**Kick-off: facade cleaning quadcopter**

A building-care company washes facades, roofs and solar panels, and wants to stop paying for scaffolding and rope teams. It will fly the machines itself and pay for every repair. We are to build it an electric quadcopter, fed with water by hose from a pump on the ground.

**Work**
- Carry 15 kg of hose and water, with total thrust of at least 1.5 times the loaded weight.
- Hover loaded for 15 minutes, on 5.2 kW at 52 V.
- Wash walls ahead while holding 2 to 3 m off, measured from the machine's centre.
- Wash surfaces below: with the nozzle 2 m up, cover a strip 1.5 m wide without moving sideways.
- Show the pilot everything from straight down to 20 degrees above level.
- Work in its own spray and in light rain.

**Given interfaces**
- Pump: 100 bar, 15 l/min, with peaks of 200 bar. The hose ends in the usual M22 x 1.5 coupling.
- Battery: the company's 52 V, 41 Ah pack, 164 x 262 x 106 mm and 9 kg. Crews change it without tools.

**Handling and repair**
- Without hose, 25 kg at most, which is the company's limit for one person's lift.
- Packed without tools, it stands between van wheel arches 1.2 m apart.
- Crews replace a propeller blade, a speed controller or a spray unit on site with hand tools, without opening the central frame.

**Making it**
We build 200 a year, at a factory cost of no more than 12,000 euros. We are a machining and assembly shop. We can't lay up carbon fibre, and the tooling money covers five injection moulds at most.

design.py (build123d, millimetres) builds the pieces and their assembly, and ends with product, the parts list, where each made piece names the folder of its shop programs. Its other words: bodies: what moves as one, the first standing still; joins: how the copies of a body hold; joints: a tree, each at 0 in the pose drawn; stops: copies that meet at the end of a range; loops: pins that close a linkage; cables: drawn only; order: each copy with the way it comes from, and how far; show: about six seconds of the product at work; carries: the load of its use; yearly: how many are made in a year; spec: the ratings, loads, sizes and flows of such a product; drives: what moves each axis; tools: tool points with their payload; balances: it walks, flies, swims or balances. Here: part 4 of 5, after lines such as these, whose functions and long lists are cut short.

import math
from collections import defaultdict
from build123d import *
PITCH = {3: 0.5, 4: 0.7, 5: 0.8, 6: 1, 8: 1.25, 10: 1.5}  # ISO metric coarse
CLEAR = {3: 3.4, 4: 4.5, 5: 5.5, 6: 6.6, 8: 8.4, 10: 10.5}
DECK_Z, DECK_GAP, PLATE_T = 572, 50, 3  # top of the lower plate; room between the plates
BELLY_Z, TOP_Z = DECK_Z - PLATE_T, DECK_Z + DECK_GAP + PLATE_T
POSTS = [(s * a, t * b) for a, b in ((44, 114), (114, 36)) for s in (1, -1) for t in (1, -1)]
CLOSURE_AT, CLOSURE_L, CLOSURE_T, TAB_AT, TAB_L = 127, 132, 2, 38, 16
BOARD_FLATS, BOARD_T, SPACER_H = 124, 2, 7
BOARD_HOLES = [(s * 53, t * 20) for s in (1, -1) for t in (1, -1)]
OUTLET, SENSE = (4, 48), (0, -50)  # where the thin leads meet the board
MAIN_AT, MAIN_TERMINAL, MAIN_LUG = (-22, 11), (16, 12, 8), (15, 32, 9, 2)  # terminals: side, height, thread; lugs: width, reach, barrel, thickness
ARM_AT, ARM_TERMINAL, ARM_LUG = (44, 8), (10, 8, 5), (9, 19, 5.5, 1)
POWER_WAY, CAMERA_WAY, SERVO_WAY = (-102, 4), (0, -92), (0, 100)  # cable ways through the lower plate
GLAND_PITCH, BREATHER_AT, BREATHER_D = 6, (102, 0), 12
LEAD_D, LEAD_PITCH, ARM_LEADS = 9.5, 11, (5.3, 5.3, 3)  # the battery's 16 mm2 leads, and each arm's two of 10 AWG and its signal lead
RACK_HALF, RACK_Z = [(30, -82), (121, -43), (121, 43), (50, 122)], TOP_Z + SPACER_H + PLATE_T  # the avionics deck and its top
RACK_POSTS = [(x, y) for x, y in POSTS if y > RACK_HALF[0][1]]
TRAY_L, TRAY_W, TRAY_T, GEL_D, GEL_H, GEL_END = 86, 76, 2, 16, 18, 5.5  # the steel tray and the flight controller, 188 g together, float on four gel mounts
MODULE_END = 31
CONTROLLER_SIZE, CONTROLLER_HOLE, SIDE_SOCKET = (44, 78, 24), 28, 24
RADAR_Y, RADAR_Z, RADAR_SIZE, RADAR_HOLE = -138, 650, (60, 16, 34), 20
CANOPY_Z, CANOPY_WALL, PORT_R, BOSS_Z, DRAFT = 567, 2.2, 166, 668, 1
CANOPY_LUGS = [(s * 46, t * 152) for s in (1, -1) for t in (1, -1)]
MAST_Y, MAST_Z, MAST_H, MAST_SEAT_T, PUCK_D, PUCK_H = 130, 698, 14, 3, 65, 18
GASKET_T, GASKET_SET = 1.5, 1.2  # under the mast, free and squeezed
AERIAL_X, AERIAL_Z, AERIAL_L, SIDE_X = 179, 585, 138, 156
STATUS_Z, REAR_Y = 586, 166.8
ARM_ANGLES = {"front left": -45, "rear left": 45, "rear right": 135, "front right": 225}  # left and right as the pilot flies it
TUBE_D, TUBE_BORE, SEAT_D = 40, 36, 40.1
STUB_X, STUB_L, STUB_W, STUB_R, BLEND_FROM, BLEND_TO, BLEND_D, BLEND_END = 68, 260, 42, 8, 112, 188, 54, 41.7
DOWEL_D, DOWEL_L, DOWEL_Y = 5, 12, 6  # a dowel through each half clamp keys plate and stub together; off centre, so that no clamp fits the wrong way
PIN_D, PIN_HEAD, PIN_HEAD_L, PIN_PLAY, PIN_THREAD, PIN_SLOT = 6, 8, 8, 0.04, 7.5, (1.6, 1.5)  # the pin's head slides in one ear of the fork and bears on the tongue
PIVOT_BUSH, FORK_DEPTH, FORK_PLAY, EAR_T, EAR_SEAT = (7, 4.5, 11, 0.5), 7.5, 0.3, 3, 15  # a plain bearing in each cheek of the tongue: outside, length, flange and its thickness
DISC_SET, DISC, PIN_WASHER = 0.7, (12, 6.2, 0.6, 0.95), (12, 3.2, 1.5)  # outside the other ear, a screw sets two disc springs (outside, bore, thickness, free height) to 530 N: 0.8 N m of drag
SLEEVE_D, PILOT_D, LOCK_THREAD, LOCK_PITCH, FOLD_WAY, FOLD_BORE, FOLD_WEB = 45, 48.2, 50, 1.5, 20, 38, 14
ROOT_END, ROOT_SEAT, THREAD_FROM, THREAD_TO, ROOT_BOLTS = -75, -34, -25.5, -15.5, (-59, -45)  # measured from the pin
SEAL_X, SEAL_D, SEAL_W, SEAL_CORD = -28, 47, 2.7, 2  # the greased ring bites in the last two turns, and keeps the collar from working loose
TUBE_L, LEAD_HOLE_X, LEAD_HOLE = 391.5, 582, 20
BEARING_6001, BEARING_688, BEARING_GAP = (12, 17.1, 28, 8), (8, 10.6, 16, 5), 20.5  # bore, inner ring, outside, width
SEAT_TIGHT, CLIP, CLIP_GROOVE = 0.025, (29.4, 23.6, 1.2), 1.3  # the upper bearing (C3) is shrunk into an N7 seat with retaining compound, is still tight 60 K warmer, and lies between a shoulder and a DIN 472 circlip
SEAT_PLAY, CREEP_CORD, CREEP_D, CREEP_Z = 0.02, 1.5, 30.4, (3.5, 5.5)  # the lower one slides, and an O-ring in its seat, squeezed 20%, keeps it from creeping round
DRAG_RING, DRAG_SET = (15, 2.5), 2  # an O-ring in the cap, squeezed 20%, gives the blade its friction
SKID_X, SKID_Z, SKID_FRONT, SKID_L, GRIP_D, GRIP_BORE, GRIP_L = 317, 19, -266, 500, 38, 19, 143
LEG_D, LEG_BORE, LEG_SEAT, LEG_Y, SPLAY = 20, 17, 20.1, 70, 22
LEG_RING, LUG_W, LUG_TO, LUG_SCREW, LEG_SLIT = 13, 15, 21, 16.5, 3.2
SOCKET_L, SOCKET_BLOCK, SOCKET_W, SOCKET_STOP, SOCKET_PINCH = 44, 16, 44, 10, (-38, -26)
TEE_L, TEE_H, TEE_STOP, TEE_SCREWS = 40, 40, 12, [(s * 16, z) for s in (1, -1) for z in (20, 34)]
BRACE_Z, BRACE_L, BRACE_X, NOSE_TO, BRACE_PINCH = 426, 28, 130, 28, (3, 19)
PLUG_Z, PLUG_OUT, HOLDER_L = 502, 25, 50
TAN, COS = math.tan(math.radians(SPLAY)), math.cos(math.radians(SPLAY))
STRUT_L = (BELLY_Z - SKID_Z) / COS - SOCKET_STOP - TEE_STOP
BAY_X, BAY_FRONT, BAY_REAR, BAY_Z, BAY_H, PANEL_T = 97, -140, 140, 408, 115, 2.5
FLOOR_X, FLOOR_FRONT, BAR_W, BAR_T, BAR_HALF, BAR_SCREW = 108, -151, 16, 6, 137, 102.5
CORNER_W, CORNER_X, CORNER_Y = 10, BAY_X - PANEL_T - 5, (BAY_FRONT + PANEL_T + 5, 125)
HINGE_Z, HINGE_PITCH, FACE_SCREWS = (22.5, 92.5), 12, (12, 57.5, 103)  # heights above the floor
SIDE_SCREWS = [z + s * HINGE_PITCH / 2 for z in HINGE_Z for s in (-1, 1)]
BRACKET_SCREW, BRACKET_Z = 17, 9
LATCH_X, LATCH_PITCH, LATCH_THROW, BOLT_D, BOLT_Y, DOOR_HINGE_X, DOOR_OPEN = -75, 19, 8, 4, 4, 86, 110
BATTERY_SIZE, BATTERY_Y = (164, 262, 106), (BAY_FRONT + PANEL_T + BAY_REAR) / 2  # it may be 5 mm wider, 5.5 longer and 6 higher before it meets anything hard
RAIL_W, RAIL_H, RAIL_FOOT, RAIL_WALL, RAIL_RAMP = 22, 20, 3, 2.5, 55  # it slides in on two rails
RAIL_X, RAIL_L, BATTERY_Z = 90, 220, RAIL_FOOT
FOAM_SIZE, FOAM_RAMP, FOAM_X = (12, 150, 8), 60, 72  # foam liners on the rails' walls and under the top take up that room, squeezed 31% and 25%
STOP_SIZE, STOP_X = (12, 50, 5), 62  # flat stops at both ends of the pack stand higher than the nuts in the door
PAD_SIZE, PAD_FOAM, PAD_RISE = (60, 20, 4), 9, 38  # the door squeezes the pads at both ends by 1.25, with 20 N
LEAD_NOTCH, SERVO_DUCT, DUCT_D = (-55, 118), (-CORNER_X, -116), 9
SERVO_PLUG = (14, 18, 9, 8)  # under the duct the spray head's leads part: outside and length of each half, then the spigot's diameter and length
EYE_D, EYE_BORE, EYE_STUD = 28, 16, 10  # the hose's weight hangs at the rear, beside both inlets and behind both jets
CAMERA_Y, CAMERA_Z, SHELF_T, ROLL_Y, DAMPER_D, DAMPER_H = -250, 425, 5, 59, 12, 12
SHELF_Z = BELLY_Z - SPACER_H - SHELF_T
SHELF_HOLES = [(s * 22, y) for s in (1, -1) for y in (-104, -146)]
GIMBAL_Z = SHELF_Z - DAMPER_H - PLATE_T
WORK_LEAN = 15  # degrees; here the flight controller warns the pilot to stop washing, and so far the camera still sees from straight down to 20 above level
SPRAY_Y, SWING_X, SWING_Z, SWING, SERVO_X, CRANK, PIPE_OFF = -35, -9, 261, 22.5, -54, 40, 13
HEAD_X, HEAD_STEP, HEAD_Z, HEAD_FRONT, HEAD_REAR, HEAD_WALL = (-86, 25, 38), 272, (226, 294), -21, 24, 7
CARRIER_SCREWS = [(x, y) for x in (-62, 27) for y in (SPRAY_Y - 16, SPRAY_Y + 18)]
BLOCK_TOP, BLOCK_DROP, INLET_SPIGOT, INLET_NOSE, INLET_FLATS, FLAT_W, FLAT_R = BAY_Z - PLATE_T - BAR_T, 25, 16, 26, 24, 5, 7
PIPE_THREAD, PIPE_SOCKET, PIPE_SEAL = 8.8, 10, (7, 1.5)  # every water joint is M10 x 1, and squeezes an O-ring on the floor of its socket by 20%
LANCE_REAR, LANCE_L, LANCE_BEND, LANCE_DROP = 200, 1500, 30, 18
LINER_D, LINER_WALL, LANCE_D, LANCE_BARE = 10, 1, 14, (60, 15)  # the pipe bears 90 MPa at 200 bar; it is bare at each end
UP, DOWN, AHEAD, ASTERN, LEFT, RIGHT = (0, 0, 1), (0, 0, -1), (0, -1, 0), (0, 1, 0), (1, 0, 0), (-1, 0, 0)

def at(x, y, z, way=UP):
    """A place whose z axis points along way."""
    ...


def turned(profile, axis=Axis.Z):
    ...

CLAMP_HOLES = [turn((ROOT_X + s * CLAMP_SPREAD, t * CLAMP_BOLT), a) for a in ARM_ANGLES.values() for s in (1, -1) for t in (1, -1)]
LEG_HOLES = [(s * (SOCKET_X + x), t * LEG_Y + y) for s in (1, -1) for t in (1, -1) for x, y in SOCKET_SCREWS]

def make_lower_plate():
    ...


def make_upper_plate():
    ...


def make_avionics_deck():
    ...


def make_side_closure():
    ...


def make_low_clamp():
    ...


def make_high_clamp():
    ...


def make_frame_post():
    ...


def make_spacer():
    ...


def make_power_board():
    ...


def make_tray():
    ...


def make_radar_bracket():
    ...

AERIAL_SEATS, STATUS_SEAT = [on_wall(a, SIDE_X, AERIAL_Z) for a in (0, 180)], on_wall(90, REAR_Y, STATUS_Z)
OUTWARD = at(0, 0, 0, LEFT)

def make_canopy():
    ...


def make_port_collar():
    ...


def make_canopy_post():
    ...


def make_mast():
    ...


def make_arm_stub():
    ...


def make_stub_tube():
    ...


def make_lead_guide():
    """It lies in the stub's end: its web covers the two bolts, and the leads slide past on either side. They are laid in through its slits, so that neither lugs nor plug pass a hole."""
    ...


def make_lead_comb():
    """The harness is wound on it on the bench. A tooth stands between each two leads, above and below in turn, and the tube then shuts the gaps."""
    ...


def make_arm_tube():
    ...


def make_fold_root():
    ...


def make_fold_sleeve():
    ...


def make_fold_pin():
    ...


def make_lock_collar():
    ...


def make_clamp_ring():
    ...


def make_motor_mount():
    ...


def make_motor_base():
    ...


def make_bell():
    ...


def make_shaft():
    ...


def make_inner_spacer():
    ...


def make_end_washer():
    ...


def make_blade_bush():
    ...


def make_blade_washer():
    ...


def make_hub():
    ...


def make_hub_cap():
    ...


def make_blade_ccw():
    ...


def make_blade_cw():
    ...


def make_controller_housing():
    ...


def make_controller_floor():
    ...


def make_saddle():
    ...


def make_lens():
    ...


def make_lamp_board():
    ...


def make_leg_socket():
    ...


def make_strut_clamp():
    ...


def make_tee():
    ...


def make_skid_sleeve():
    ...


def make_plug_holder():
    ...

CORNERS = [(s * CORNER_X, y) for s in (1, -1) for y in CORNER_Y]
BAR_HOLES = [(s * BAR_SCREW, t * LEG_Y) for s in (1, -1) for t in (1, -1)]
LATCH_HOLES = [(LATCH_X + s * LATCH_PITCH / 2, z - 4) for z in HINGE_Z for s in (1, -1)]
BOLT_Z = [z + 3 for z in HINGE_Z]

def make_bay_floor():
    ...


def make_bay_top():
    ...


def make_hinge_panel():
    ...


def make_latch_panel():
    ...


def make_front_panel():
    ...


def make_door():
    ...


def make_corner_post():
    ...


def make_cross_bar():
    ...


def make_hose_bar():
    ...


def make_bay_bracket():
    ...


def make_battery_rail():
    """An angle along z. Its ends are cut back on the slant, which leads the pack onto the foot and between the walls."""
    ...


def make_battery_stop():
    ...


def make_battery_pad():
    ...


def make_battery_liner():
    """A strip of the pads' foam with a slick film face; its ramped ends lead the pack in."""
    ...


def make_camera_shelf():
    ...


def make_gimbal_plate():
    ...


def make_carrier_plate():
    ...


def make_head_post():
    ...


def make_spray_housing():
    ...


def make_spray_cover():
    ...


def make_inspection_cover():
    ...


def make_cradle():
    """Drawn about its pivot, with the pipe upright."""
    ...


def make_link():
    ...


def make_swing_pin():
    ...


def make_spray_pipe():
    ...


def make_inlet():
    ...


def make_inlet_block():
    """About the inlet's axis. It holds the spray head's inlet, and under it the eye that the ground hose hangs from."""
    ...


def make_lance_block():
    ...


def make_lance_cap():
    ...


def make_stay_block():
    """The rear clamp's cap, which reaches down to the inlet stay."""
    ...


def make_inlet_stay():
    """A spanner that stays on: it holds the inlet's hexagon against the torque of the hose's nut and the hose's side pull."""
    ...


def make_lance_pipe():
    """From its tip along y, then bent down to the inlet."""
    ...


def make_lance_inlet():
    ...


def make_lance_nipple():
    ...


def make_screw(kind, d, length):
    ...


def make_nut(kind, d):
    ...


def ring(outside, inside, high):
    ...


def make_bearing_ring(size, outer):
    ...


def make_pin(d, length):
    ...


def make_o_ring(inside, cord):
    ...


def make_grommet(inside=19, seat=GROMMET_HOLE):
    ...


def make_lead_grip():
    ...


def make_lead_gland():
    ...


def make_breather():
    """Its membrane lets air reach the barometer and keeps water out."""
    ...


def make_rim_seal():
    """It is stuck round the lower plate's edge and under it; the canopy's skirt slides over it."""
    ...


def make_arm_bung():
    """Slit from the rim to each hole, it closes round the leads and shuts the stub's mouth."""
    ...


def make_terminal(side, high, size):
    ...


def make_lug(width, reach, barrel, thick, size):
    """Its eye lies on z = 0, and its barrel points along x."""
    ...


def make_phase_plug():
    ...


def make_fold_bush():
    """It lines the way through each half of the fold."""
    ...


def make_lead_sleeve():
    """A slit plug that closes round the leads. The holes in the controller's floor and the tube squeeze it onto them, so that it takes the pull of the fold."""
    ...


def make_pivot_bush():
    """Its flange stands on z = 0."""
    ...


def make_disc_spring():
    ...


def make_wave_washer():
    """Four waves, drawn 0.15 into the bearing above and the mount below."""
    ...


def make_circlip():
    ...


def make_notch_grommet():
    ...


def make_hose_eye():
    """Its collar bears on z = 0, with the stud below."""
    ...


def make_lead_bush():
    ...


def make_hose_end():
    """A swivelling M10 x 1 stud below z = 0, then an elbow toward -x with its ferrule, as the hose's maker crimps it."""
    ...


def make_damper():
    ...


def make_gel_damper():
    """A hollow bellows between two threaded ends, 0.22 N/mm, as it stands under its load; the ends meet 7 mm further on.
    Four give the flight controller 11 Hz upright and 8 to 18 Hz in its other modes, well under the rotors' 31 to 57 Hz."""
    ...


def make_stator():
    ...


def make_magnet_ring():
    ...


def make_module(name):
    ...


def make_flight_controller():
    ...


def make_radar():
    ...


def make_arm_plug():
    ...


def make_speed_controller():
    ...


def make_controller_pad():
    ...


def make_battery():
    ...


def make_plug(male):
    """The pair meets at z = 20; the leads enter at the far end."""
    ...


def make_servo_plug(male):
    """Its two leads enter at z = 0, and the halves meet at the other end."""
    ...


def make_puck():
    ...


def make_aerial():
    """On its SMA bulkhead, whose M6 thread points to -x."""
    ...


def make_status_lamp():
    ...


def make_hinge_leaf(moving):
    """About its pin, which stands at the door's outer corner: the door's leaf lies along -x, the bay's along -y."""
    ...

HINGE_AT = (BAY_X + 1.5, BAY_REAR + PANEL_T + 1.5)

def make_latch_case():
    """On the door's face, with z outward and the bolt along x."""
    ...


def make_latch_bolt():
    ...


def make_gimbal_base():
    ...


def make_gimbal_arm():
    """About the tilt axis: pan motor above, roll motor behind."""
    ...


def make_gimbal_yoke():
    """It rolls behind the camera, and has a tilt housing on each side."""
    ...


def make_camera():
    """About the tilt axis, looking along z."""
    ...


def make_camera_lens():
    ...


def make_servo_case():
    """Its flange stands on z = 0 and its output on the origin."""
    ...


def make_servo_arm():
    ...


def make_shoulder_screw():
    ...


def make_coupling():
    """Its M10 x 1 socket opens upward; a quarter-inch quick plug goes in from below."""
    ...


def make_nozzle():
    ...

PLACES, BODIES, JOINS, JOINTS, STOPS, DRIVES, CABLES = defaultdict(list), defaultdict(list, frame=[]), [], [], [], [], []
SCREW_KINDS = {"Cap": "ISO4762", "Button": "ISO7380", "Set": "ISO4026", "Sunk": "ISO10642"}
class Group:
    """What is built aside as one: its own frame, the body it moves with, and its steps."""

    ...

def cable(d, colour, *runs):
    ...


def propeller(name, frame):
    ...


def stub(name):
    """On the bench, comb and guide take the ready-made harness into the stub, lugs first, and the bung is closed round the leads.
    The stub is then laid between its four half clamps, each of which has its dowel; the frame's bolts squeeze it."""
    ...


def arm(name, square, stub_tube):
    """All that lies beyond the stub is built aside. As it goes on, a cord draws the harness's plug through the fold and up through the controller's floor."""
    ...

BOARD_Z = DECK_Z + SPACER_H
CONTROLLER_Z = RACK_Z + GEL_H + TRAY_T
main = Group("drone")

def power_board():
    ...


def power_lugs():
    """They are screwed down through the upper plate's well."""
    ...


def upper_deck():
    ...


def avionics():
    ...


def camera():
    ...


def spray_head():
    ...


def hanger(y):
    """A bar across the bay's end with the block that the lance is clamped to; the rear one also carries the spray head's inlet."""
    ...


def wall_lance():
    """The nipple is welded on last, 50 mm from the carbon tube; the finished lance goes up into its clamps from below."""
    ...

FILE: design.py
def battery_rails(group, floor):
    for s in (1, -1):
        rail = group.put("Battery rail", at(s * RAIL_X, BATTERY_Y, 0, (0, s, 0)) * Rot(0, 0, 90 + 90 * s), travel=130, join=("glue", floor))
        wall = Pos(s * (RAIL_X - RAIL_WALL), BATTERY_Y, RAIL_H - FOAM_SIZE[0] / 2) * Rot(0, -90 * s, 0)
        group.put("Battery liner", wall, way=(-s, 0, 0), travel=20, join=("glue", rail))


def battery_ends(group, panel, y, way):
    group.put("Battery pad", *[at(0, y, BATTERY_Z + BATTERY_SIZE[2] / 2 + s * PAD_RISE, way) for s in (1, -1)], way=way, travel=20, join=("glue", panel))
    group.put("Battery stop", *[at(s * STOP_X, y, BAY_H / 2, way) for s in (1, -1)], way=way, travel=20, join=("glue", panel))


def bay(head):
    group = Group("bay", Pos(0, 0, BAY_Z))
    floor = group.put("Bay floor", Pos(0, 0, -PLATE_T))
    group.take(head, DOWN)
    group.fasten("Button screw M4x8", *[at(*p, 0) for p in CARRIER_SCREWS])
    group.put("Corner post", *[Pos(*p) for p in CORNERS])
    (front, _), (rear, tip) = (hanger(y) for y in CORNER_Y)
    for bar in (front, rear):
        group.take(bar, DOWN, 30)
    group.fasten("Cap screw M4x14", *[at(*p, -PLATE_T - BAR_T, DOWN) for p in CORNERS])
    socket = group.put("Servo socket", at(*SERVO_DUCT, -PLATE_T, DOWN), way=DOWN, travel=20, join=("glue", floor))
    group.put("Servo plug", Pos(*SERVO_DUCT, -PLATE_T - 2 * SERVO_PLUG[1]), way=DOWN, travel=20, join=("press", socket))  # held by its seal and catch, and pulled by hand
    battery_rails(group, floor)
    for s, piece in ((1, "Hinge panel"), (-1, "Latch panel")):
        side = Group(piece.lower(), group.frame)
        side.put(piece, at(s * (BAY_X - PANEL_T / 2) - PANEL_T / 2, 0, 0, LEFT))
        side.put("Bay bracket", *[Location((s * BAY_X, t * LEG_Y, 0), 90 - s * 90) for t in (1, -1)], way=(s, 0, 0))
        side.fasten("Button screw M3x8", *[at(s * (BAY_X - PANEL_T), t * LEG_Y + u * BRACKET_SCREW, BRACKET_Z, (-s, 0, 0)) for t in (1, -1) for u in (1, -1)])
        group.take(side, (s, 0, 0), 40)
        group.fasten("Button screw M3x8", *[at(s * BAY_X, y, z, (s, 0, 0)) for y in CORNER_Y[:1 if s > 0 else 2] for z in SIDE_SCREWS])
    group.put("Cross bar", *[Pos(0, t * LEG_Y, -PLATE_T - BAR_T) for t in (1, -1)], way=DOWN, travel=8)
    group.fasten("Cap screw M4x20", *[at(*p, -PLATE_T - BAR_T, DOWN) for p in BAR_HOLES])
    end = group.put("Front panel", at(0, BAY_FRONT + PANEL_T, 0, AHEAD), way=AHEAD)
    group.fasten("Button screw M3x8", *[at(s * CORNER_X, BAY_FRONT, z, AHEAD) for s in (1, -1) for z in FACE_SCREWS])
    battery_ends(group, end, BAY_FRONT + PANEL_T, ASTERN)
    lid = Group("bay top", group.frame)
    top = lid.put("Bay top", Pos(0, 0, BAY_H))
    lid.put("Battery liner", *[at(s * FOAM_X, BATTERY_Y, BAY_H, DOWN) for s in (1, -1)], way=DOWN, travel=20, join=("glue", top))
    group.take(lid)
    group.fasten("Button screw M4x8", *[at(*p, BAY_H + PANEL_T) for p in CORNERS])
    group.put("Battery", Pos(0, BATTERY_Y, BATTERY_Z), way=ASTERN, travel=290)
    door, face = Group("door", group.frame, "door"), BAY_REAR + PANEL_T
    battery_ends(door, door.put("Door", at(0, face, 0, AHEAD)), BAY_REAR, AHEAD)
    for k, (z, bolt_z) in enumerate(zip(HINGE_Z, BOLT_Z), 1):
        door.step([door.copy("Hinge leaf", Pos(*HINGE_AT, z), "frame"), door.copy("Door leaf", Pos(*HINGE_AT, z))], (0.707, 0.707, 0), 30)
        case, bolt = door.step([door.copy("Latch", at(LATCH_X, face, bolt_z, ASTERN)), door.copy("Latch bolt", at(LATCH_X, face + BOLT_Y, bolt_z, ASTERN), f"bolt {k}")], ASTERN)
        door.joint(f"latch {k}", "slide", "door", f"bolt {k}", (LATCH_X, face + BOLT_Y, bolt_z), LEFT, range=[0, LATCH_THROW], holds_by=[bolt, case])
    door.fasten("Button screw M3x8", *[at(DOOR_HINGE_X, face + 1.5, z, ASTERN) for z in SIDE_SCREWS], *[at(x, face + 1.2, z, ASTERN) for x, z in LATCH_HOLES])
    door.fasten("Lock nut M3", *[at(x, BAY_REAR, z, AHEAD) for x, z in [(DOOR_HINGE_X, z) for z in SIDE_SCREWS] + LATCH_HOLES])
    group.steps += [{"group": door.name, "steps": door.steps}, {"put": ["@door"], "path": [[4.8, 0, 0], [0, 60, 0]]}]
    group.fasten("Button screw M3x10", *[at(HINGE_AT[0], CORNER_Y[1], z, LEFT) for z in SIDE_SCREWS])
    group.joint("door", "hinge", "frame", "door", (*HINGE_AT, BAY_H / 2), DOWN, range=[0, DOOR_OPEN], holds_by=["Latch bolt-1", "Latch panel-1"], after={"latch 1": LATCH_THROW, "latch 2": LATCH_THROW})
    return group, tip


def canopy():
    group = Group("canopy")
    shell = group.put("Canopy", Location())
    group.put("Insert", *[at(*p, BOSS_Z, DOWN) for p in CANOPY_LUGS], way=DOWN, travel=110, join=("press", shell))  # heat-set
    group.put("Canopy post", *[Pos(*p, BOSS_Z) * Rot(180, 0, 0) for p in CANOPY_LUGS], way=DOWN, travel=110)
    group.put("Mast gasket", Pos(0, MAST_Y, MAST_Z), join=("glue", shell))  # self-adhesive
    group.put("Mast", Pos(0, MAST_Y, MAST_Z + GASKET_SET))
    group.fasten("Thin nut M10", at(0, MAST_Y, MAST_Z - MAST_SEAT_T, DOWN))
    group.put("Puck", Pos(0, MAST_Y, MAST_Z + GASKET_SET + MAST_H))
    for piece, nut, seat in [("Aerial", "Thin nut M6", seat) for seat in AERIAL_SEATS] + [("Status lamp", "Thin nut M8", STATUS_SEAT)]:
        group.put(piece, seat if piece == "Aerial" else seat * OUTWARD, way=group.way(LEFT, seat), travel=20)
        group.fasten(nut, seat * at(-CANOPY_WALL, 0, 0, RIGHT))
    return group


def leg_frame(side, y, up):
    """On a strut's axis, up from the skid."""
    return Rot(0, 0, 90 - 90 * side) * Pos(SKID_X, side * y, SKID_Z) * Rot(0, -SPLAY, 0) * Pos(0, 0, up)

def build():
    legs = [(s, t * LEG_Y) for s in (1, -1) for t in (1, -1)]
    plate = main.put("Lower plate", Pos(0, 0, BELLY_Z))
    main.put("Rim seal", Pos(0, 0, BELLY_Z), way=DOWN, travel=20, join=("glue", plate))
    main.put("Lead gland", *[Pos(*p, BELLY_Z) for p in (CAMERA_WAY, SERVO_WAY)], travel=20)
    main.put("Breather", Pos(*BREATHER_AT, BELLY_Z), way=DOWN, travel=20)
    main.put("Lead grip", Pos(*POWER_WAY, BELLY_Z), travel=20, join=("press", plate))
    sockets = main.put("Leg socket", *[leg_frame(*leg, (BELLY_Z - SKID_Z) / COS) for leg in legs], way=DOWN)
    main.fasten("Button screw M4x10", *[at(*p, DECK_Z) for p in LEG_HOLES])
    main.put("Spacer", *[Pos(*p, DECK_Z) for p in BOARD_HOLES])
    main.take(power_board())
    main.fasten("Button screw M3x16", *[at(*p, BOARD_Z + BOARD_T) for p in BOARD_HOLES])
    main.fasten("Lock nut M3", *[at(*p, BELLY_Z, DOWN) for p in BOARD_HOLES])
    main.put("Spacer", *[Pos(*p, BELLY_Z - SPACER_H) for p in SHELF_HOLES], way=DOWN)
    main.take(camera(), DOWN)
    main.fasten("Button screw M3x20", *[at(*p, DECK_Z) for p in SHELF_HOLES])
    main.fasten("Lock nut M3", *[at(*p, SHELF_Z, DOWN) for p in SHELF_HOLES])
    main.put("Frame post", *[Pos(*p, DECK_Z) for p in POSTS])
    main.fasten("Button screw M3x8", *[at(*p, BELLY_Z, DOWN) for p in POSTS])
    main.put("Side closure", *[Rot(0, 0, 90 * k) * at(CLOSURE_AT - CLOSURE_T / 2, 0, DECK_Z + DECK_GAP / 2, LEFT) for k in range(4)])
    stubs = {name: stub(name) for name in ARM_ANGLES}
    main.take(upper_deck())
    main.fasten("Button screw M3x8", *[at(*p, TOP_Z) for p in POSTS if p not in RACK_POSTS])
    main.fasten("Cap screw M4x65", *[at(*p, TOP_Z) for p in CLAMP_HOLES])
    main.fasten("Lock nut M4", *[at(*p, BELLY_Z, DOWN) for p in CLAMP_HOLES])
    pods = {name: arm(name, *stubs[name]) for name in ARM_ANGLES}
    power_lugs()
    main.put("Spacer", *[Pos(*p, TOP_Z) for p in RACK_POSTS])
    main.take(avionics())
    main.fasten("Button screw M3x20", *[at(*p, RACK_Z) for p in RACK_POSTS])
    main.take(canopy(), UP, 160)
    main.fasten("Button screw M3x8", *[at(*p, BELLY_Z, DOWN) for p in CANOPY_LUGS])
    for side in (1, -1):
        gear = Group("left leg" if side > 0 else "right leg", leg_frame(side, 0, 0))
        skid = gear.put("Skid", at(0, side * (SKID_FRONT + SKID_L / 2) - SKID_L / 2, 0, ASTERN))
        for t in (1, -1):
            y, socket = side * t * LEG_Y, sockets[legs.index((side, t * LEG_Y))]
            outward = (0, side * t, 0)
            tee = gear.put("Tee", Pos(0, y), way=outward, travel=230, join=("glue", skid))
            gear.put("Skid sleeve", at(0, side * (SKID_FRONT + SKID_L * (t > 0)), 0, (0, -side * t, 0)), way=outward, travel=150, join=("press", skid))
            strut = gear.put("Strut", Pos(0, y, TEE_STOP), join=("clamp", tee, socket))
            gear.fasten("Cap screw M3x20", *[at(LUG_W / 2, y + aside, z, LEFT) for aside, z in TEE_SCREWS])
            gear.fasten("Lock nut M3", *[at(-LUG_W / 2, y + aside, z, RIGHT) for aside, z in TEE_SCREWS])
            gear.put("Strut clamp", Pos(0, y, (BRACE_Z - SKID_Z) / COS), travel=170, join=("clamp", strut))
            gear.fasten("Cap screw M3x14", *[at(LUG_SCREW, y + LUG_W / 2, (BRACE_Z - SKID_Z) / COS + z, ASTERN) for z in BRACE_PINCH])
            if side < 0 < t:
                seat = Pos(0, y, (PLUG_Z - SKID_Z) / COS)
                holder = gear.put("Plug holder", seat, travel=100, join=("glue", strut))
                gear.put("Power socket", seat * at(PLUG_OUT, 10, 0, AHEAD), way=AHEAD, travel=30, join=("glue", holder))
                plug = Group("", gear.frame * seat)
        main.take(gear, tuple(gear.way(DOWN)), 50)
    main.fasten("Cap screw M3x14", *[leg_frame(*leg, (BELLY_Z - SKID_Z) / COS) * at(LUG_SCREW, LUG_W / 2, z, ASTERN) for leg in legs for z in SOCKET_PINCH])
    head, pipe, swung_tip, loop = spray_head()
    cage, fixed_tip = bay(head)
    main.take(cage, DOWN, 150)
    main.fasten("Cap screw M4x35", *[at(s * BRACE_X, t * LEG_Y, BAY_Z - PLATE_T - BAR_T, DOWN) for s in (1, -1) for t in (1, -1)])
    main.put("Battery plug", plug.frame * at(PLUG_OUT, -30, 0, ASTERN), way=ASTERN, travel=20, join=("press", "Power socket-1"))  # held by its sprung contacts, and pulled by hand
    lance_tip = wall_lance()
    for name, frame in pods.items():
        main.steps += propeller(name, frame)
    return pipe, loop, plug, Group("", fixed_tip), Group("", swung_tip), lance_tip


SWUNG, LOOP, PLUG, HOSE_FROM, HOSE_TO, JET = build()

# Rails: 52 V from the pack (62.3 V full; 100 A in hover with the full payload, 290 A for the seconds of full thrust), through its own fuse, the anti-spark plug,
#   which is the isolator, and 16 mm2 silicone leads to the power board's M8 terminals.
#   Each speed controller takes 52 V (25 A in hover, 72 A peak) from two M5 terminals by 10 AWG leads in braided sleeving, and its CAN signal by one shielded lead, all through the arm plug; it feeds
#   its stator by three 12 AWG PTFE phase leads with 4 mm bullet plugs (48 A in hover, 94 A peak) and its tip lamp with 12 V, 60 mA. The motors are sensorless and have no brake.
#   The converter takes 52 V from a 5 A fused outlet of the board, and has a socket each for the flight controller (5 V 3 A), the radio and the gimbal (12 V, 4 A together) and the servo (8.4 V 5 A).
#   The flight controller commands the servo by a PWM lead of its own, feeds and reads the RTK receiver, puck, radar and status lamp, and reads the pack's volts from the board.
#   The radio commands the gimbal's three motors by the video lead.
#   The servo's power and PWM leads both pass the sealed plug under the bay.
#   There is no stop button: the remote's guarded switch cuts the motors, and the water is shut off at the ground pump.
#   The flight controller's leads are fine-stranded silicone ones that hang in bows, so that they leave its mounts free.
#   The small keyed plugs in which the signal leads end are not drawn
WIRE_Z, MODULE_Z, PACK_TOP = CONTROLLER_Z + CONTROLLER_SIZE[2] / 2, RACK_Z + 10, BAY_Z + BATTERY_Z + BATTERY_SIZE[2]
LUG_Z, SIDE_PLUG = BOARD_Z + BOARD_T + MAIN_TERMINAL[1] + MAIN_LUG[2] / 2, CONTROLLER_SIZE[0] / 2
for s, colour in ((1, "red"), (-1, "black")):
    x, y, way = LEAD_NOTCH[0], LEAD_NOTCH[1] + s * LEAD_PITCH / 2, POWER_WAY[1] + s * LEAD_PITCH / 2
    cable(LEAD_D, colour, main.run("frame", (x, y, PACK_TOP, UP), (-86, y + 5, 543, (-0.9, 0.2, -0.2)), (-119, 130, 531 + s * 7, (-0.7, 0, -0.3))), PLUG.run("frame", (PLUG_OUT, -30, s * 8, ASTERN)))
    cable(LEAD_D, colour, PLUG.run("frame", (PLUG_OUT, 10, s * 8, ASTERN)),
          main.run("frame", (-122, 20 + s * 6, 531 + s * 5, (1, -0.8, 0.6)), (POWER_WAY[0], way, BELLY_Z - 2, UP), (POWER_WAY[0], way, DECK_Z + 2, UP), (-74, s * MAIN_AT[1], LUG_Z + 3, LEFT), (MAIN_AT[0] - MAIN_LUG[1], s * MAIN_AT[1], LUG_Z, LEFT)))
cable(4, "red", main.run("frame", (*OUTLET, BOARD_Z + BOARD_T + 10, UP), (0, 67, TOP_Z - 2, UP), (0, 67, RACK_Z - 4, UP), (0, 80, MODULE_Z - 1, ASTERN)))
cable(2, "grey", main.run("frame", (*SENSE, BOARD_Z + BOARD_T + 6, UP), (0, -63, TOP_Z - 6, UP), (0, -63, RACK_Z + 8, UP), (-20, -56, WIRE_Z + 9, (-1, 0.5, 0)), (-38, -36, WIRE_Z + 4, ASTERN), (-SIDE_PLUG, -SIDE_SOCKET, WIRE_Z, LEFT)))
cable(3, "red", main.run("frame", (24, 80, MODULE_Z - 1, AHEAD), (27, 66, WIRE_Z - 7, UP), (19, 55, WIRE_Z + 5, (-0.6, -1, -0.2)), (15, 39, WIRE_Z, AHEAD)))
cable(3, "red", main.run("frame", (-24, 80, MODULE_Z - 1, AHEAD), (-44, 60, MODULE_Z, RIGHT), (-62, MODULE_END, MODULE_Z, AHEAD)))
for s in (1, -1):
    cable(4.5, "grey", main.run("frame", (s * 15, -39, WIRE_Z, AHEAD), (s * 42, -60, MODULE_Z + 8, (s, 0, 0)), (s * 62, -MODULE_END, MODULE_Z, ASTERN)))
    cable(2, "black", main.run("frame", (-80 - s * 6, s * MODULE_END, MODULE_Z, (0, s, 0)), *([(-112, 52, MODULE_Z, RIGHT)] if s > 0 else [(0, -86, MODULE_Z, LEFT), (110, -50, MODULE_Z, (1, 1, 0))]),
                               (-s * 141, s * 20, TOP_Z - 4, DOWN), (-s * 137, s * 4, AERIAL_Z + 14, DOWN), (-s * (SIDE_X - 8), 0, AERIAL_Z, (-s, 0, 0))))
cable(3.5, "black", main.run("frame", (86, MODULE_END, MODULE_Z, ASTERN), (100, 66, MODULE_Z + 2, ASTERN), (72, 98, MODULE_Z + 4, RIGHT), (46, 76, MODULE_Z + 10, AHEAD), (68, 56, MODULE_Z + 15, LEFT), (86, 82, MODULE_Z + 17, ASTERN),
                             (40, 124, MODULE_Z + 14, (-1, 0.4, 0)), (0, MAST_Y, MAST_Z - 20, UP), (0, MAST_Y, MAST_Z + GASKET_SET + MAST_H + 9, UP)))  # its loop lets the canopy lift off
cable(3, "grey", main.run("frame", (SIDE_PLUG, -SIDE_SOCKET, WIRE_Z, LEFT), (38, -42, WIRE_Z + 6, AHEAD), (0, -104, TOP_Z + 36, AHEAD), (0, RADAR_Y, TOP_Z + 36, AHEAD)))
cable(2, "grey", main.run("frame", (-15, 39, WIRE_Z, ASTERN), (-10, 112, WIRE_Z + 2, ASTERN), (0, 144, TOP_Z - 4, DOWN), (0, 144, STATUS_Z + 12, DOWN), (0, REAR_Y - 10, STATUS_Z, ASTERN)))
cable(4, "black", main.run("frame", (-86, -MODULE_END, MODULE_Z, AHEAD), (-30, -68, MODULE_Z + 10, LEFT), (0, -68, RACK_Z - 2, DOWN), (0, -68, TOP_Z - 2, DOWN), (0, -80, DECK_Z + 23, (0, -1, -1)), (*CAMERA_WAY, DECK_Z + 2, DOWN), (*CAMERA_WAY, BELLY_Z - 2, DOWN),
                         (0, -112, SHELF_Z - 12, AHEAD), (0, -185, GIMBAL_Z - 20, AHEAD), (0, CAMERA_Y + 28, GIMBAL_Z - 25, AHEAD)))
cable(3, "black", main.run("frame", (12, 80, MODULE_Z - 1, AHEAD), (5, 65, RACK_Z - 2, DOWN), (10, 40, TOP_Z - 14, AHEAD), (10, -50, TOP_Z - 14, AHEAD), *[(GLAND_PITCH, CAMERA_WAY[1], z, DOWN) for z in (DECK_Z + 2, BELLY_Z - 2)],
                         (GLAND_PITCH, -112, SHELF_Z - 12, AHEAD), (5, -185, GIMBAL_Z - 8, AHEAD), (5, CAMERA_Y + 31, GIMBAL_Z - 7, AHEAD)))
for d, colour, x, start in ((4, "black", 0, [(-12, 80, MODULE_Z - 1, AHEAD), (-5, 66, RACK_Z - 4, DOWN), (-5, 66, TOP_Z - 2, DOWN)]),
                            (3, "grey", GLAND_PITCH, [(-SIDE_PLUG, SIDE_SOCKET, WIRE_Z, RIGHT), (-38, 38, WIRE_Z + 6, ASTERN), (-16, 60, WIRE_Z + 6, LEFT), (0, 62, RACK_Z + 4, DOWN), (0, 62, TOP_Z - 6, DOWN)])):
    duct = (SERVO_DUCT[0], SERVO_DUCT[1] + 1.6 - 0.65 * x)
    cable(d, colour, main.run("frame", *start, (x, 84, DECK_Z + 23, (0, 1, -1)), *[(x, SERVO_WAY[1], z, DOWN) for z in (DECK_Z + 2, BELLY_Z - 2)], (x - 14, 80, 546, (-0.5, -0.9, 0)), (x - 52, -40, 542, (-0.2, -1, 0)), (x - 68, -92, 542, (-0.6, -0.8, 0)),
                              (*duct, BAY_Z + BAY_H + PANEL_T, DOWN), (*duct, BAY_Z - PLATE_T, DOWN)))
    cable(d, colour, main.run("frame", (*duct, BAY_Z - PLATE_T - 2 * SERVO_PLUG[1], DOWN), (x - 74, -118 - x / 3, 296, (0.3, 0, -1)), (SERVO_X + x, SPRAY_Y + HEAD_FRONT - 26, SWING_Z, ASTERN)))
cable(11, "black", HOSE_FROM.run("frame", (0, 0, 0, UP)), HOSE_TO.run("cradle", (0, 0, 0, DOWN)))


def placed(name, piece):
    return [place * piece for place in PLACES[name]]


if __name__ == "__main__":
    assembly = Compound(children=[
        *placed("Lower plate", make_lower_plate()),  # Lower plate
        *placed("Grommet", make_grommet()),  # Grommet
        *placed("Rim seal", make_rim_seal()),  # Rim seal
        *placed("Lead gland", make_lead_gland()),  # Lead gland
        *placed("Breather", make_breather()),  # Breather
        *placed("Lead grip", make_lead_grip()),  # Lead grip
        *placed("Leg socket", make_leg_socket()),  # Leg socket
        *placed("Spacer", make_spacer()),  # Spacer
        *placed("Power board", make_power_board()),  # Power board
        *placed("Arm terminal", make_terminal(*ARM_TERMINAL)),  # Arm terminal
        *placed("Main terminal", make_terminal(*MAIN_TERMINAL)),  # Main terminal
        *placed("Arm lug", make_lug(*ARM_LUG, ARM_TERMINAL[2])),  # Arm lug
        *placed("Main lug", make_lug(*MAIN_LUG, MAIN_TERMINAL[2])),  # Main lug
        *placed("Gimbal plate", make_gimbal_plate()),  # Gimbal plate
        *placed("Damper", make_damper()),  # Damper
        *placed("Gimbal base", make_gimbal_base()),  # Gimbal base
        *placed("Gimbal arm", make_gimbal_arm()),  # Gimbal arm
        *placed("Gimbal yoke", make_gimbal_yoke()),  # Gimbal yoke
        *placed("Camera", make_camera()),  # Camera
        *placed("Camera lens", make_camera_lens()),  # Camera lens
        *placed("Camera shelf", make_camera_shelf()),  # Camera shelf
        *placed("Frame post", make_frame_post()),  # Frame post
        *placed("Side closure", make_side_closure()),  # Side closure
        *placed("Arm stub", make_arm_stub()),  # Arm stub
        *placed("Stub tube", make_stub_tube()),  # Stub tube
        *placed("Arm bung", make_arm_bung()),  # Arm bung
        *placed("Lead guide", make_lead_guide()),  # Lead guide
        *placed("Lead comb", make_lead_comb()),  # Lead comb
        *placed("Dowel", make_pin(DOWEL_D, DOWEL_L)),  # Dowel
        *placed("Clamp ring", make_clamp_ring()),  # Clamp ring
        *placed("Fold root", make_fold_root()),  # Fold root
        *placed("O-ring", make_o_ring(SEAL_D, SEAL_CORD)),  # O-ring
        *placed("Fold sleeve", make_fold_sleeve()),  # Fold sleeve
        *placed("Pivot bush", make_pivot_bush()),  # Pivot bush
        *placed("Fold pin", make_fold_pin()),  # Fold pin
        *placed("Pin washer", ring(*PIN_WASHER)),  # Pin washer
        *placed("Fold bush", make_fold_bush()),  # Fold bush
        *placed("Disc spring", make_disc_spring()),  # Disc spring
        *placed("Lock collar", make_lock_collar()),  # Lock collar
        *placed("Arm tube", make_arm_tube()),  # Arm tube
        *placed("Motor mount", make_motor_mount()),  # Motor mount
        *placed("Saddle", make_saddle()),  # Saddle
        *placed("Controller floor", make_controller_floor()),  # Controller floor
        *placed("Notch grommet", make_notch_grommet()),  # Notch grommet
        *placed("Motor base", make_motor_base()),  # Motor base
        *placed("Lead bush", make_lead_bush()),  # Lead bush
        *placed("Motor bearing outer ring", make_bearing_ring(BEARING_6001, True)),  # Motor bearing outer ring
        *placed("Motor bearing inner ring", make_bearing_ring(BEARING_6001, False)),  # Motor bearing inner ring
        *placed("Circlip", make_circlip()),  # Circlip
        *placed("Seat ring", make_o_ring(BEARING_6001[2], CREEP_CORD)),  # Seat ring
        *placed("Wave washer", make_wave_washer()),  # Wave washer
        *placed("Inner spacer", make_inner_spacer()),  # Inner spacer
        *placed("Stator", make_stator()),  # Stator
        *placed("Shaft", make_shaft()),  # Shaft
        *placed("End washer", make_end_washer()),  # End washer
        *placed("Bell", make_bell()),  # Bell
        *placed("Magnet ring", make_magnet_ring()),  # Magnet ring
        *placed("Lead sleeve", make_lead_sleeve()),  # Lead sleeve
        *placed("Controller housing", make_controller_housing()),  # Controller housing
        *placed("Arm plug", make_arm_plug()),  # Arm plug
        *placed("Speed controller", make_speed_controller()),  # Speed controller
        *placed("Controller pad", make_controller_pad()),  # Controller pad
        *placed("Phase plug", make_phase_plug()),  # Phase plug
        *placed("Lens", make_lens()),  # Lens
        *placed("Lamp board", make_lamp_board()),  # Lamp board
        *placed("Port collar", make_port_collar()),  # Port collar
        *placed("Low clamp", make_low_clamp()),  # Low clamp
        *placed("High clamp", make_high_clamp()),  # High clamp
        *placed("Upper plate", make_upper_plate()),  # Upper plate
        *placed("Radar bracket", make_radar_bracket()),  # Radar bracket
        *placed("Radar", make_radar()),  # Radar
        *placed("Avionics deck", make_avionics_deck()),  # Avionics deck
        *placed("RTK receiver", make_module("RTK receiver")),  # RTK receiver
        *placed("Radio", make_module("Radio")),  # Radio
        *placed("Converter", make_module("Converter")),  # Converter
        *placed("Tray", make_tray()),  # Tray
        *placed("Gel damper", make_gel_damper()),  # Gel damper
        *placed("Flight controller", make_flight_controller()),  # Flight controller
        *placed("Canopy", make_canopy()),  # Canopy
        *placed("Insert", turned([(3, 0), (4, 0), (4, -6), (3, -6)])),  # Insert
        *placed("Canopy post", make_canopy_post()),  # Canopy post
        *placed("Mast gasket", ring(30, CLEAR[10], GASKET_T)),  # Mast gasket
        *placed("Mast", make_mast()),  # Mast
        *placed("Puck", make_puck()),  # Puck
        *placed("Aerial", make_aerial()),  # Aerial
        *placed("Status lamp", make_status_lamp()),  # Status lamp
        *placed("Skid", ring(LEG_D, LEG_BORE, SKID_L)),  # Skid
        *placed("Tee", make_tee()),  # Tee
        *placed("Skid sleeve", make_skid_sleeve()),  # Skid sleeve
        *placed("Strut", ring(LEG_D, LEG_BORE, STRUT_L)),  # Strut
        *placed("Strut clamp", make_strut_clamp()),  # Strut clamp
        *placed("Plug holder", make_plug_holder()),  # Plug holder
        *placed("Power socket", make_plug(False)),  # Power socket
        *placed("Spray cover", make_spray_cover()),  # Spray cover
        *placed("Swing bearing outer ring", make_bearing_ring(BEARING_688, True)),  # Swing bearing outer ring
        *placed("Swing bearing inner ring", make_bearing_ring(BEARING_688, False)),  # Swing bearing inner ring
        *placed("Servo", make_servo_case()),  # Servo
        *placed("Servo arm", make_servo_arm()),  # Servo arm
        *placed("Cradle", make_cradle()),  # Cradle
        *placed("Swing pin", make_swing_pin()),  # Swing pin
        *placed("Link", make_link()),  # Link
        *placed("Shoulder screw", make_shoulder_screw()),  # Shoulder screw
        *placed("Spray housing", make_spray_housing()),  # Spray housing
        *placed("Inspection cover", make_inspection_cover()),  # Inspection cover
        *placed("Spray pipe", make_spray_pipe()),  # Spray pipe
        *placed("Pipe seal", make_o_ring(*PIPE_SEAL)),  # Pipe seal
        *placed("Quick coupling", make_coupling()),  # Quick coupling
        *placed("Nozzle", make_nozzle()),  # Nozzle
        *placed("Hose end", make_hose_end()),  # Hose end
        *placed("Head post", make_head_post()),  # Head post
        *placed("Carrier plate", make_carrier_plate()),  # Carrier plate
        *placed("Inlet block", make_inlet_block()),  # Inlet block
        *placed("Inlet", make_inlet()),  # Inlet
        *placed("Lance pipe", make_lance_pipe()),  # Lance pipe
        *placed("Lance tube", ring(LANCE_D, LINER_D + 0.1, LANCE_L - sum(LANCE_BARE))),  # Lance tube
        *placed("Lance inlet", make_lance_inlet()),  # Lance inlet
        *placed("Lance nipple", make_lance_nipple()),  # Lance nipple
        *placed("Lance block", make_lance_block()),  # Lance block
        *placed("Lance cap", make_lance_cap()),  # Lance cap
        *placed("Stay block", make_stay_block()),  # Stay block
        *placed("Inlet stay", make_inlet_stay()),  # Inlet stay
        *placed("Bay floor", make_bay_floor()),  # Bay floor
        *placed("Corner post", make_corner_post()),  # Corner post
        *placed("Battery pad", make_battery_pad()),  # Battery pad
        *placed("Battery rail", make_battery_rail()),  # Battery rail
        *placed("Battery liner", make_battery_liner()),  # Battery liner
        *placed("Battery stop", make_battery_stop()),  # Battery stop
        *placed("Hinge panel", make_hinge_panel()),  # Hinge panel
        *placed("Bay bracket", make_bay_bracket()),  # Bay bracket
        *placed("Latch panel", make_latch_panel()),  # Latch panel
        *placed("Cross bar", make_cross_bar()),  # Cross bar
        *placed("Hose bar", make_hose_bar()),  # Hose bar
        *placed("Hose eye", make_hose_eye()),  # Hose eye
        *placed("Servo socket", make_servo_plug(False)),  # Servo socket
        *placed("Servo plug", make_servo_plug(True)),  # Servo plug
        *placed("Front panel", make_front_panel()),  # Front panel
        *placed("Bay top", make_bay_top()),  # Bay top
        *placed("Battery", make_battery()),  # Battery
        *placed("Door", make_door()),  # Door
        *placed("Hinge leaf", make_hinge_leaf(False)),  # Hinge leaf
        *placed("Door leaf", make_hinge_leaf(True)),  # Door leaf
        *placed("Latch", make_latch_case()),  # Latch
        *placed("Latch bolt", make_latch_bolt()),  # Latch bolt
        *placed("Battery plug", make_plug(True)),  # Battery plug
        *placed("Hub", make_hub()),  # Hub
        *placed("Blade bush", make_blade_bush()),  # Blade bush
        *placed("Blade washer", make_blade_washer()),  # Blade washer
        *placed("Blade CW", make_blade_cw()),  # Blade CW
        *placed("Drag ring", make_o_ring(*DRAG_RING)),  # Drag ring
        *placed("Hub cap", make_hub_cap()),  # Hub cap
        *placed("Blade CCW", make_blade_ccw()),  # Blade CCW
        *placed("Button screw M3x10", make_screw("ISO7380", 3, 10)),  # Button screw M3x10
        *placed("Button screw M3x16", make_screw("ISO7380", 3, 16)),  # Button screw M3x16
        *placed("Button screw M3x20", make_screw("ISO7380", 3, 20)),  # Button screw M3x20
        *placed("Button screw M3x6", make_screw("ISO7380", 3, 6)),  # Button screw M3x6
        *placed("Button screw M3x8", make_screw("ISO7380", 3, 8)),  # Button screw M3x8
        *placed("Button screw M4x10", make_screw("ISO7380", 4, 10)),  # Button screw M4x10
        *placed("Button screw M4x12", make_screw("ISO7380", 4, 12)),  # Button screw M4x12
        *placed("Button screw M4x8", make_screw("ISO7380", 4, 8)),  # Button screw M4x8
        *placed("Cap screw M3x12", make_screw("ISO4762", 3, 12)),  # Cap screw M3x12
        *placed("Cap screw M3x14", make_screw("ISO4762", 3, 14)),  # Cap screw M3x14
        *placed("Cap screw M3x16", make_screw("ISO4762", 3, 16)),  # Cap screw M3x16
        *placed("Cap screw M3x20", make_screw("ISO4762", 3, 20)),  # Cap screw M3x20
        *placed("Cap screw M3x50", make_screw("ISO4762", 3, 50)),  # Cap screw M3x50
        *placed("Cap screw M4x12", make_screw("ISO4762", 4, 12)),  # Cap screw M4x12
        *placed("Cap screw M4x14", make_screw("ISO4762", 4, 14)),  # Cap screw M4x14
        *placed("Cap screw M4x16", make_screw("ISO4762", 4, 16)),  # Cap screw M4x16
        *placed("Cap screw M4x20", make_screw("ISO4762", 4, 20)),  # Cap screw M4x20
        *placed("Cap screw M4x35", make_screw("ISO4762", 4, 35)),  # Cap screw M4x35
        *placed("Cap screw M4x60", make_screw("ISO4762", 4, 60)),  # Cap screw M4x60
        *placed("Cap screw M4x65", make_screw("ISO4762", 4, 65)),  # Cap screw M4x65
        *placed("Cap screw M5x12", make_screw("ISO4762", 5, 12)),  # Cap screw M5x12
        *placed("Cap screw M5x8", make_screw("ISO4762", 5, 8)),  # Cap screw M5x8
        *placed("Cap screw M8x12", make_screw("ISO4762", 8, 12)),  # Cap screw M8x12
        *placed("Cap screw M8x30", make_screw("ISO4762", 8, 30)),  # Cap screw M8x30
        *placed("Lock nut M3", make_nut("ISO10511", 3)),  # Lock nut M3
        *placed("Lock nut M4", make_nut("ISO10511", 4)),  # Lock nut M4
        *placed("Set screw M4x6", make_screw("ISO4026", 4, 6)),  # Set screw M4x6
        *placed("Sunk screw M3x8", make_screw("ISO10642", 3, 8)),  # Sunk screw M3x8
        *placed("Thin nut M10", make_nut("ISO4035", 10)),  # Thin nut M10
        *placed("Thin nut M6", make_nut("ISO4035", 6)),  # Thin nut M6
        *placed("Thin nut M8", make_nut("ISO4035", 8)),  # Thin nut M8
    ])

CARBON, BLACK, PALE, STEEL = "#2b2c2e plastic", "#2e2f31 anodised aluminium", "#cfd1d3 paint", "stainless steel"
DARK_STEEL, BRIGHT = "#38393b blackened stainless steel", ("Cap screw M3x14", "Cap screw M3x20", "Cap screw M3x50", "Button screw M3x6")
LAMINATE, ALLOY, STAINLESS = "phenolic laminate", "aluminium 6061-T6", "stainless steel 303"
GIMBAL, SERVO, HINGE, LATCH = f"zoom camera on a three-axis gimbal with brushless servo motors, 12 V 10 W, tilting from {90 + WORK_LEAN} degrees down to {20 + WORK_LEAN} up", "waterproof servo 60 kg cm, 8.4 V, with 40 mm arm", "stainless butt hinge 21 x 42 with a stop at 110 degrees", "stainless slide bolt 32 mm with friction spring"
NOZZLE = "quarter-inch quick coupling with a 25 degree flat-jet nozzle 1.5 mm, brass and stainless, 30 MPa"


def made(material, finish, *names, **more):
    return {name: {"folder": name.lower().replace(" ", "_"), "material": material, "finish": finish, **more} for name in names}


def thread(male, d, start, end, pitch=None):
    return {"male": male, "d": d, "pitch": pitch or PITCH[d], "from": list(start), "to": list(end)}

def bought(name, finish, grams, *threads, **more):
    return {"bought": name, "finish": finish, "grams": grams, **({"threads": list(threads)} if threads else {}), **more}


def tapped_under(points, depth=6):
    return [thread(False, 3, (*p, 0), (*p, depth)) for p in points]


product = {
    "name": "Facade cleaning quadcopter",
    "yearly": 200,
    "pieces": {
        **made(LAMINATE, CARBON, "Lower plate", "Upper plate", "Avionics deck", "Side closure", "Arm stub", "Bay floor", "Bay top", "Hinge panel", "Latch panel", "Front panel", "Door", "Camera shelf", "Gimbal plate", "Lead comb"),
        **made(ALLOY, BLACK, "Low clamp", "High clamp", "Frame post", "Canopy post", "Spacer", "Fold sleeve", "Clamp ring", "Motor mount", "Motor base", "Bell", "Hub", "Hub cap", "Controller housing", "Saddle",
               "Leg socket", "Strut clamp", "Tee", "Corner post", "Cross bar", "Hose bar", "Bay bracket", "Carrier plate", "Spray housing", "Spray cover", "Inspection cover", "Cradle", "Link", "Inlet block",
               "Lance block", "Lance cap", "Stay block"),
        **made(ALLOY, BLACK, "Fold root", threads=[thread(True, LOCK_THREAD, (THREAD_FROM, 0, 0), (THREAD_TO, 0, 0), LOCK_PITCH)]),
        **made(ALLOY, BLACK, "Lock collar", threads=[thread(False, LOCK_THREAD, (0, 0, THREAD_FROM), (0, 0, THREAD_TO), LOCK_PITCH)]),
        **made(ALLOY, BLACK, "Mast", threads=[thread(True, 10, (0, 0, low), (0, 0, high)) for low, high in ((-11, -2.5), (MAST_H + 2.5, MAST_H + 8))]),
        **made(ALLOY, "aluminium", "Head post", "Inner spacer"),
        **made("aluminium 5052-H32", BLACK, "Controller floor", "Radar bracket", "Inlet stay"),
        **made(STAINLESS, STEEL, "Shaft", "End washer", "Blade bush", "Swing pin", "Fold pin"),
        **made(STAINLESS, "#333436 paint", "Spray pipe"),
        **made("stainless steel 304", STEEL, "Lance pipe", "Lance inlet", "Tray"),
        **made("stainless steel 304", STEEL, "Lance nipple", threads=[thread(True, 10, (0, 0, -1.6), (0, 0, -PIPE_THREAD), 1)]),
        **made("brass C360", "brass", "Inlet", threads=[thread(False, 10, (0, 0, -INLET_NOSE), (0, 0, PIPE_SOCKET - INLET_NOSE), 1)]),
        **made("acetal (POM)", "black plastic", "Blade washer"),
        **made("PA6-GF30", "#3a3b3d plastic", "Blade CW", "Blade CCW"),
        **made("PC", "clear", "Lens"),
        **made("PC-ABS", PALE, "Canopy"),
        **made("PA12", PALE, "Port collar"),
        **made("PA12", "black plastic", "Plug holder", "Lead guide"),
        **made("ABS", "black plastic", "Battery rail", "Battery stop"),
        **made("foam", "#38393b rubber", "Skid sleeve", "Battery pad", "Battery liner"),
        **made("silicone", "#8e9194 rubber", "Controller pad"),
        **made("FR4", "green plastic", "Power board"),
        **made("FR4", "white plastic", "Lamp board"),
        # Every screw without a lock nut, and every thin nut, is set with threadlocker, which no join names
        **{name: {"bought": f"{SCREW_KINDS[name.split()[0]]} {name.split()[-1]}", "finish": STEEL if name in BRIGHT else DARK_STEEL} for name in PLACES if " screw M" in name},
        **{name: {"bought": f"{'ISO10511' if 'Lock' in name else 'ISO4035'} {name.split()[-1]}", "finish": DARK_STEEL} for name in PLACES if " nut M" in name},
        **{f"Motor bearing {r} ring": {"bought": "BEARING 6001"} for r in ("inner", "outer")},  # all bearings are the sealed stainless kind
        **{f"Swing bearing {r} ring": {"bought": "BEARING 688"} for r in ("inner", "outer")},
        "Pivot bush": bought("flanged polymer plain bearing {} x {} x {}, flange {} x {}".format(PIN_D, *PIVOT_BUSH), "#55575a plastic", 0.2),
        "Pin washer": bought("stainless washer {1} x {0} x {2}".format(*PIN_WASHER), STEEL, 1.2),
        "Dowel": {"bought": f"ISO2338 {DOWEL_D}x{DOWEL_L}", "finish": STEEL},
        "Disc spring": bought("stainless disc spring {} x {} x {}".format(*DISC), STEEL, 0.4, flexible=True),
        "Wave washer": bought("wave washer for a 28 mm bearing seat, 17-7PH stainless, 0.3 thick, 2.3 high", STEEL, 0.4, flexible=True),
        "Circlip": bought(f"internal retaining clip DIN 472 {BEARING_6001[2]} x {CLIP[2]}", STEEL, 1.8, material="stainless spring steel 301", flexible=True),
        "Seat ring": {"bought": f"ORING {BEARING_6001[2]}x{CREEP_CORD}"},
        "O-ring": {"bought": f"ORING {SEAL_D}x{SEAL_CORD}"},
        "Drag ring": {"bought": "ORING {}x{}".format(*DRAG_RING)},
        "Pipe seal": {"bought": "ORING {}x{}".format(*PIPE_SEAL)},
        "Mast gasket": bought(f"flat rubber washer 10.5 x 30 x {GASKET_T}", "black rubber", 1, material="rubber EPDM"),
        "Insert": {"bought": "INSERT M3x6"},
        "Hose eye": bought(f"stainless eye bolt M6 x {EYE_STUD}, for 75 kg", STEEL, 26, thread(True, 6, (0, 0, 0), (0, 0, -EYE_STUD))),
        "Shoulder screw": bought("stainless shoulder screw 4 x 3.2, M3", STEEL, 1.5, thread(True, 3, (0, 0, 0), (0, 0, -5))),
        "Grommet": bought("rubber grommet for a 24 mm hole", "black rubber", 2, material="rubber EPDM"),
        "Lead bush": bought("rubber sleeve 8.6 x 7.4, cut to 2.5", "black rubber", 0.1, material="rubber EPDM"),
        "Lead grip": bought(f"rubber strain relief bush for a 24 mm hole and two {LEAD_D} mm leads", "black rubber", 3, material="rubber EPDM"),
        "Lead sleeve": bought("slit rubber strain relief bush for a 20 mm hole and four leads", "black rubber", 3.5, material="rubber EPDM"),
        "Fold bush": bought("short flanged rubber cable sleeve for a 20 mm hole", "black rubber", 0.7, material="rubber EPDM"),
        "Lead gland": bought("blind rubber grommet for a 24 mm hole", "black rubber", 4, material="rubber EPDM"),
        "Arm bung": bought("slit rubber cable seal insert for a 36 mm bore and three leads", "black rubber", 8, material="rubber EPDM"),
        "Breather": bought("push-in rubber membrane vent for a 12 mm hole", "black rubber", 1, material="rubber EPDM"),
        "Rim seal": bought("self-adhesive closed-cell EPDM sponge edge seal, cut to 1100", "black rubber", 6, material="foam"),
        "Notch grommet": bought("rubber U grommet for an 8.6 mm notch", "black rubber", 0.2, material="rubber EPDM"),
        "Hose end": bought("45 degree swivel end M10 x 1 of a ready-crimped DN6 hose assembly, stainless, 250 bar", STEEL, 32, thread(True, 10, (0, 0, 0), (0, 0, -PIPE_THREAD), 1)),
        **{f"{name} terminal": bought(f"solder-in screw terminal M{size}, tinned brass, {amps} A", "tin", grams, thread(False, size, (0, 0, high), (0, 0, 0)))
           for name, (_, high, size), amps, grams in (("Arm", ARM_TERMINAL, 85, 6), ("Main", MAIN_TERMINAL, 320, 23))},
        "Arm lug": bought("crimped ring lug M5 for 10 AWG, tinned copper", "tin", 2),
        "Main lug": bought("crimped ring lug M8 for 16 mm2, tinned copper", "tin", 11),
        "Arm plug": bought("keyed plug with two 60 A contacts, 100 A peak, and three for the signal", "#e8c33a plastic", 5),
        "Phase plug": bought("insulated 4 mm bullet plug, 60 A, 100 A peak", "black plastic", 2),
        "Gel damper": bought(f"silicone gel mount {GEL_D} x {GEL_H} for 50 g, 0.22 N/mm, M3 both ends", "#7d8082 rubber", 3, *tapped_under([(0, 0)], 5), thread(False, 3, (0, 0, GEL_H), (0, 0, GEL_H - 5))),
        "Arm tube": bought(f"carbon fibre tube {TUBE_D} x {TUBE_BORE}, cut to {TUBE_L} and drilled", CARBON, 145),
        "Stub tube": bought(f"carbon fibre tube {TUBE_D} x {TUBE_BORE}, cut to {STUB_L} and drilled", CARBON, 96),
        "Lance tube": bought(f"carbon fibre tube {LANCE_D} x {LINER_D + 0.1}, cut to {LANCE_L - sum(LANCE_BARE)}", CARBON, 163),
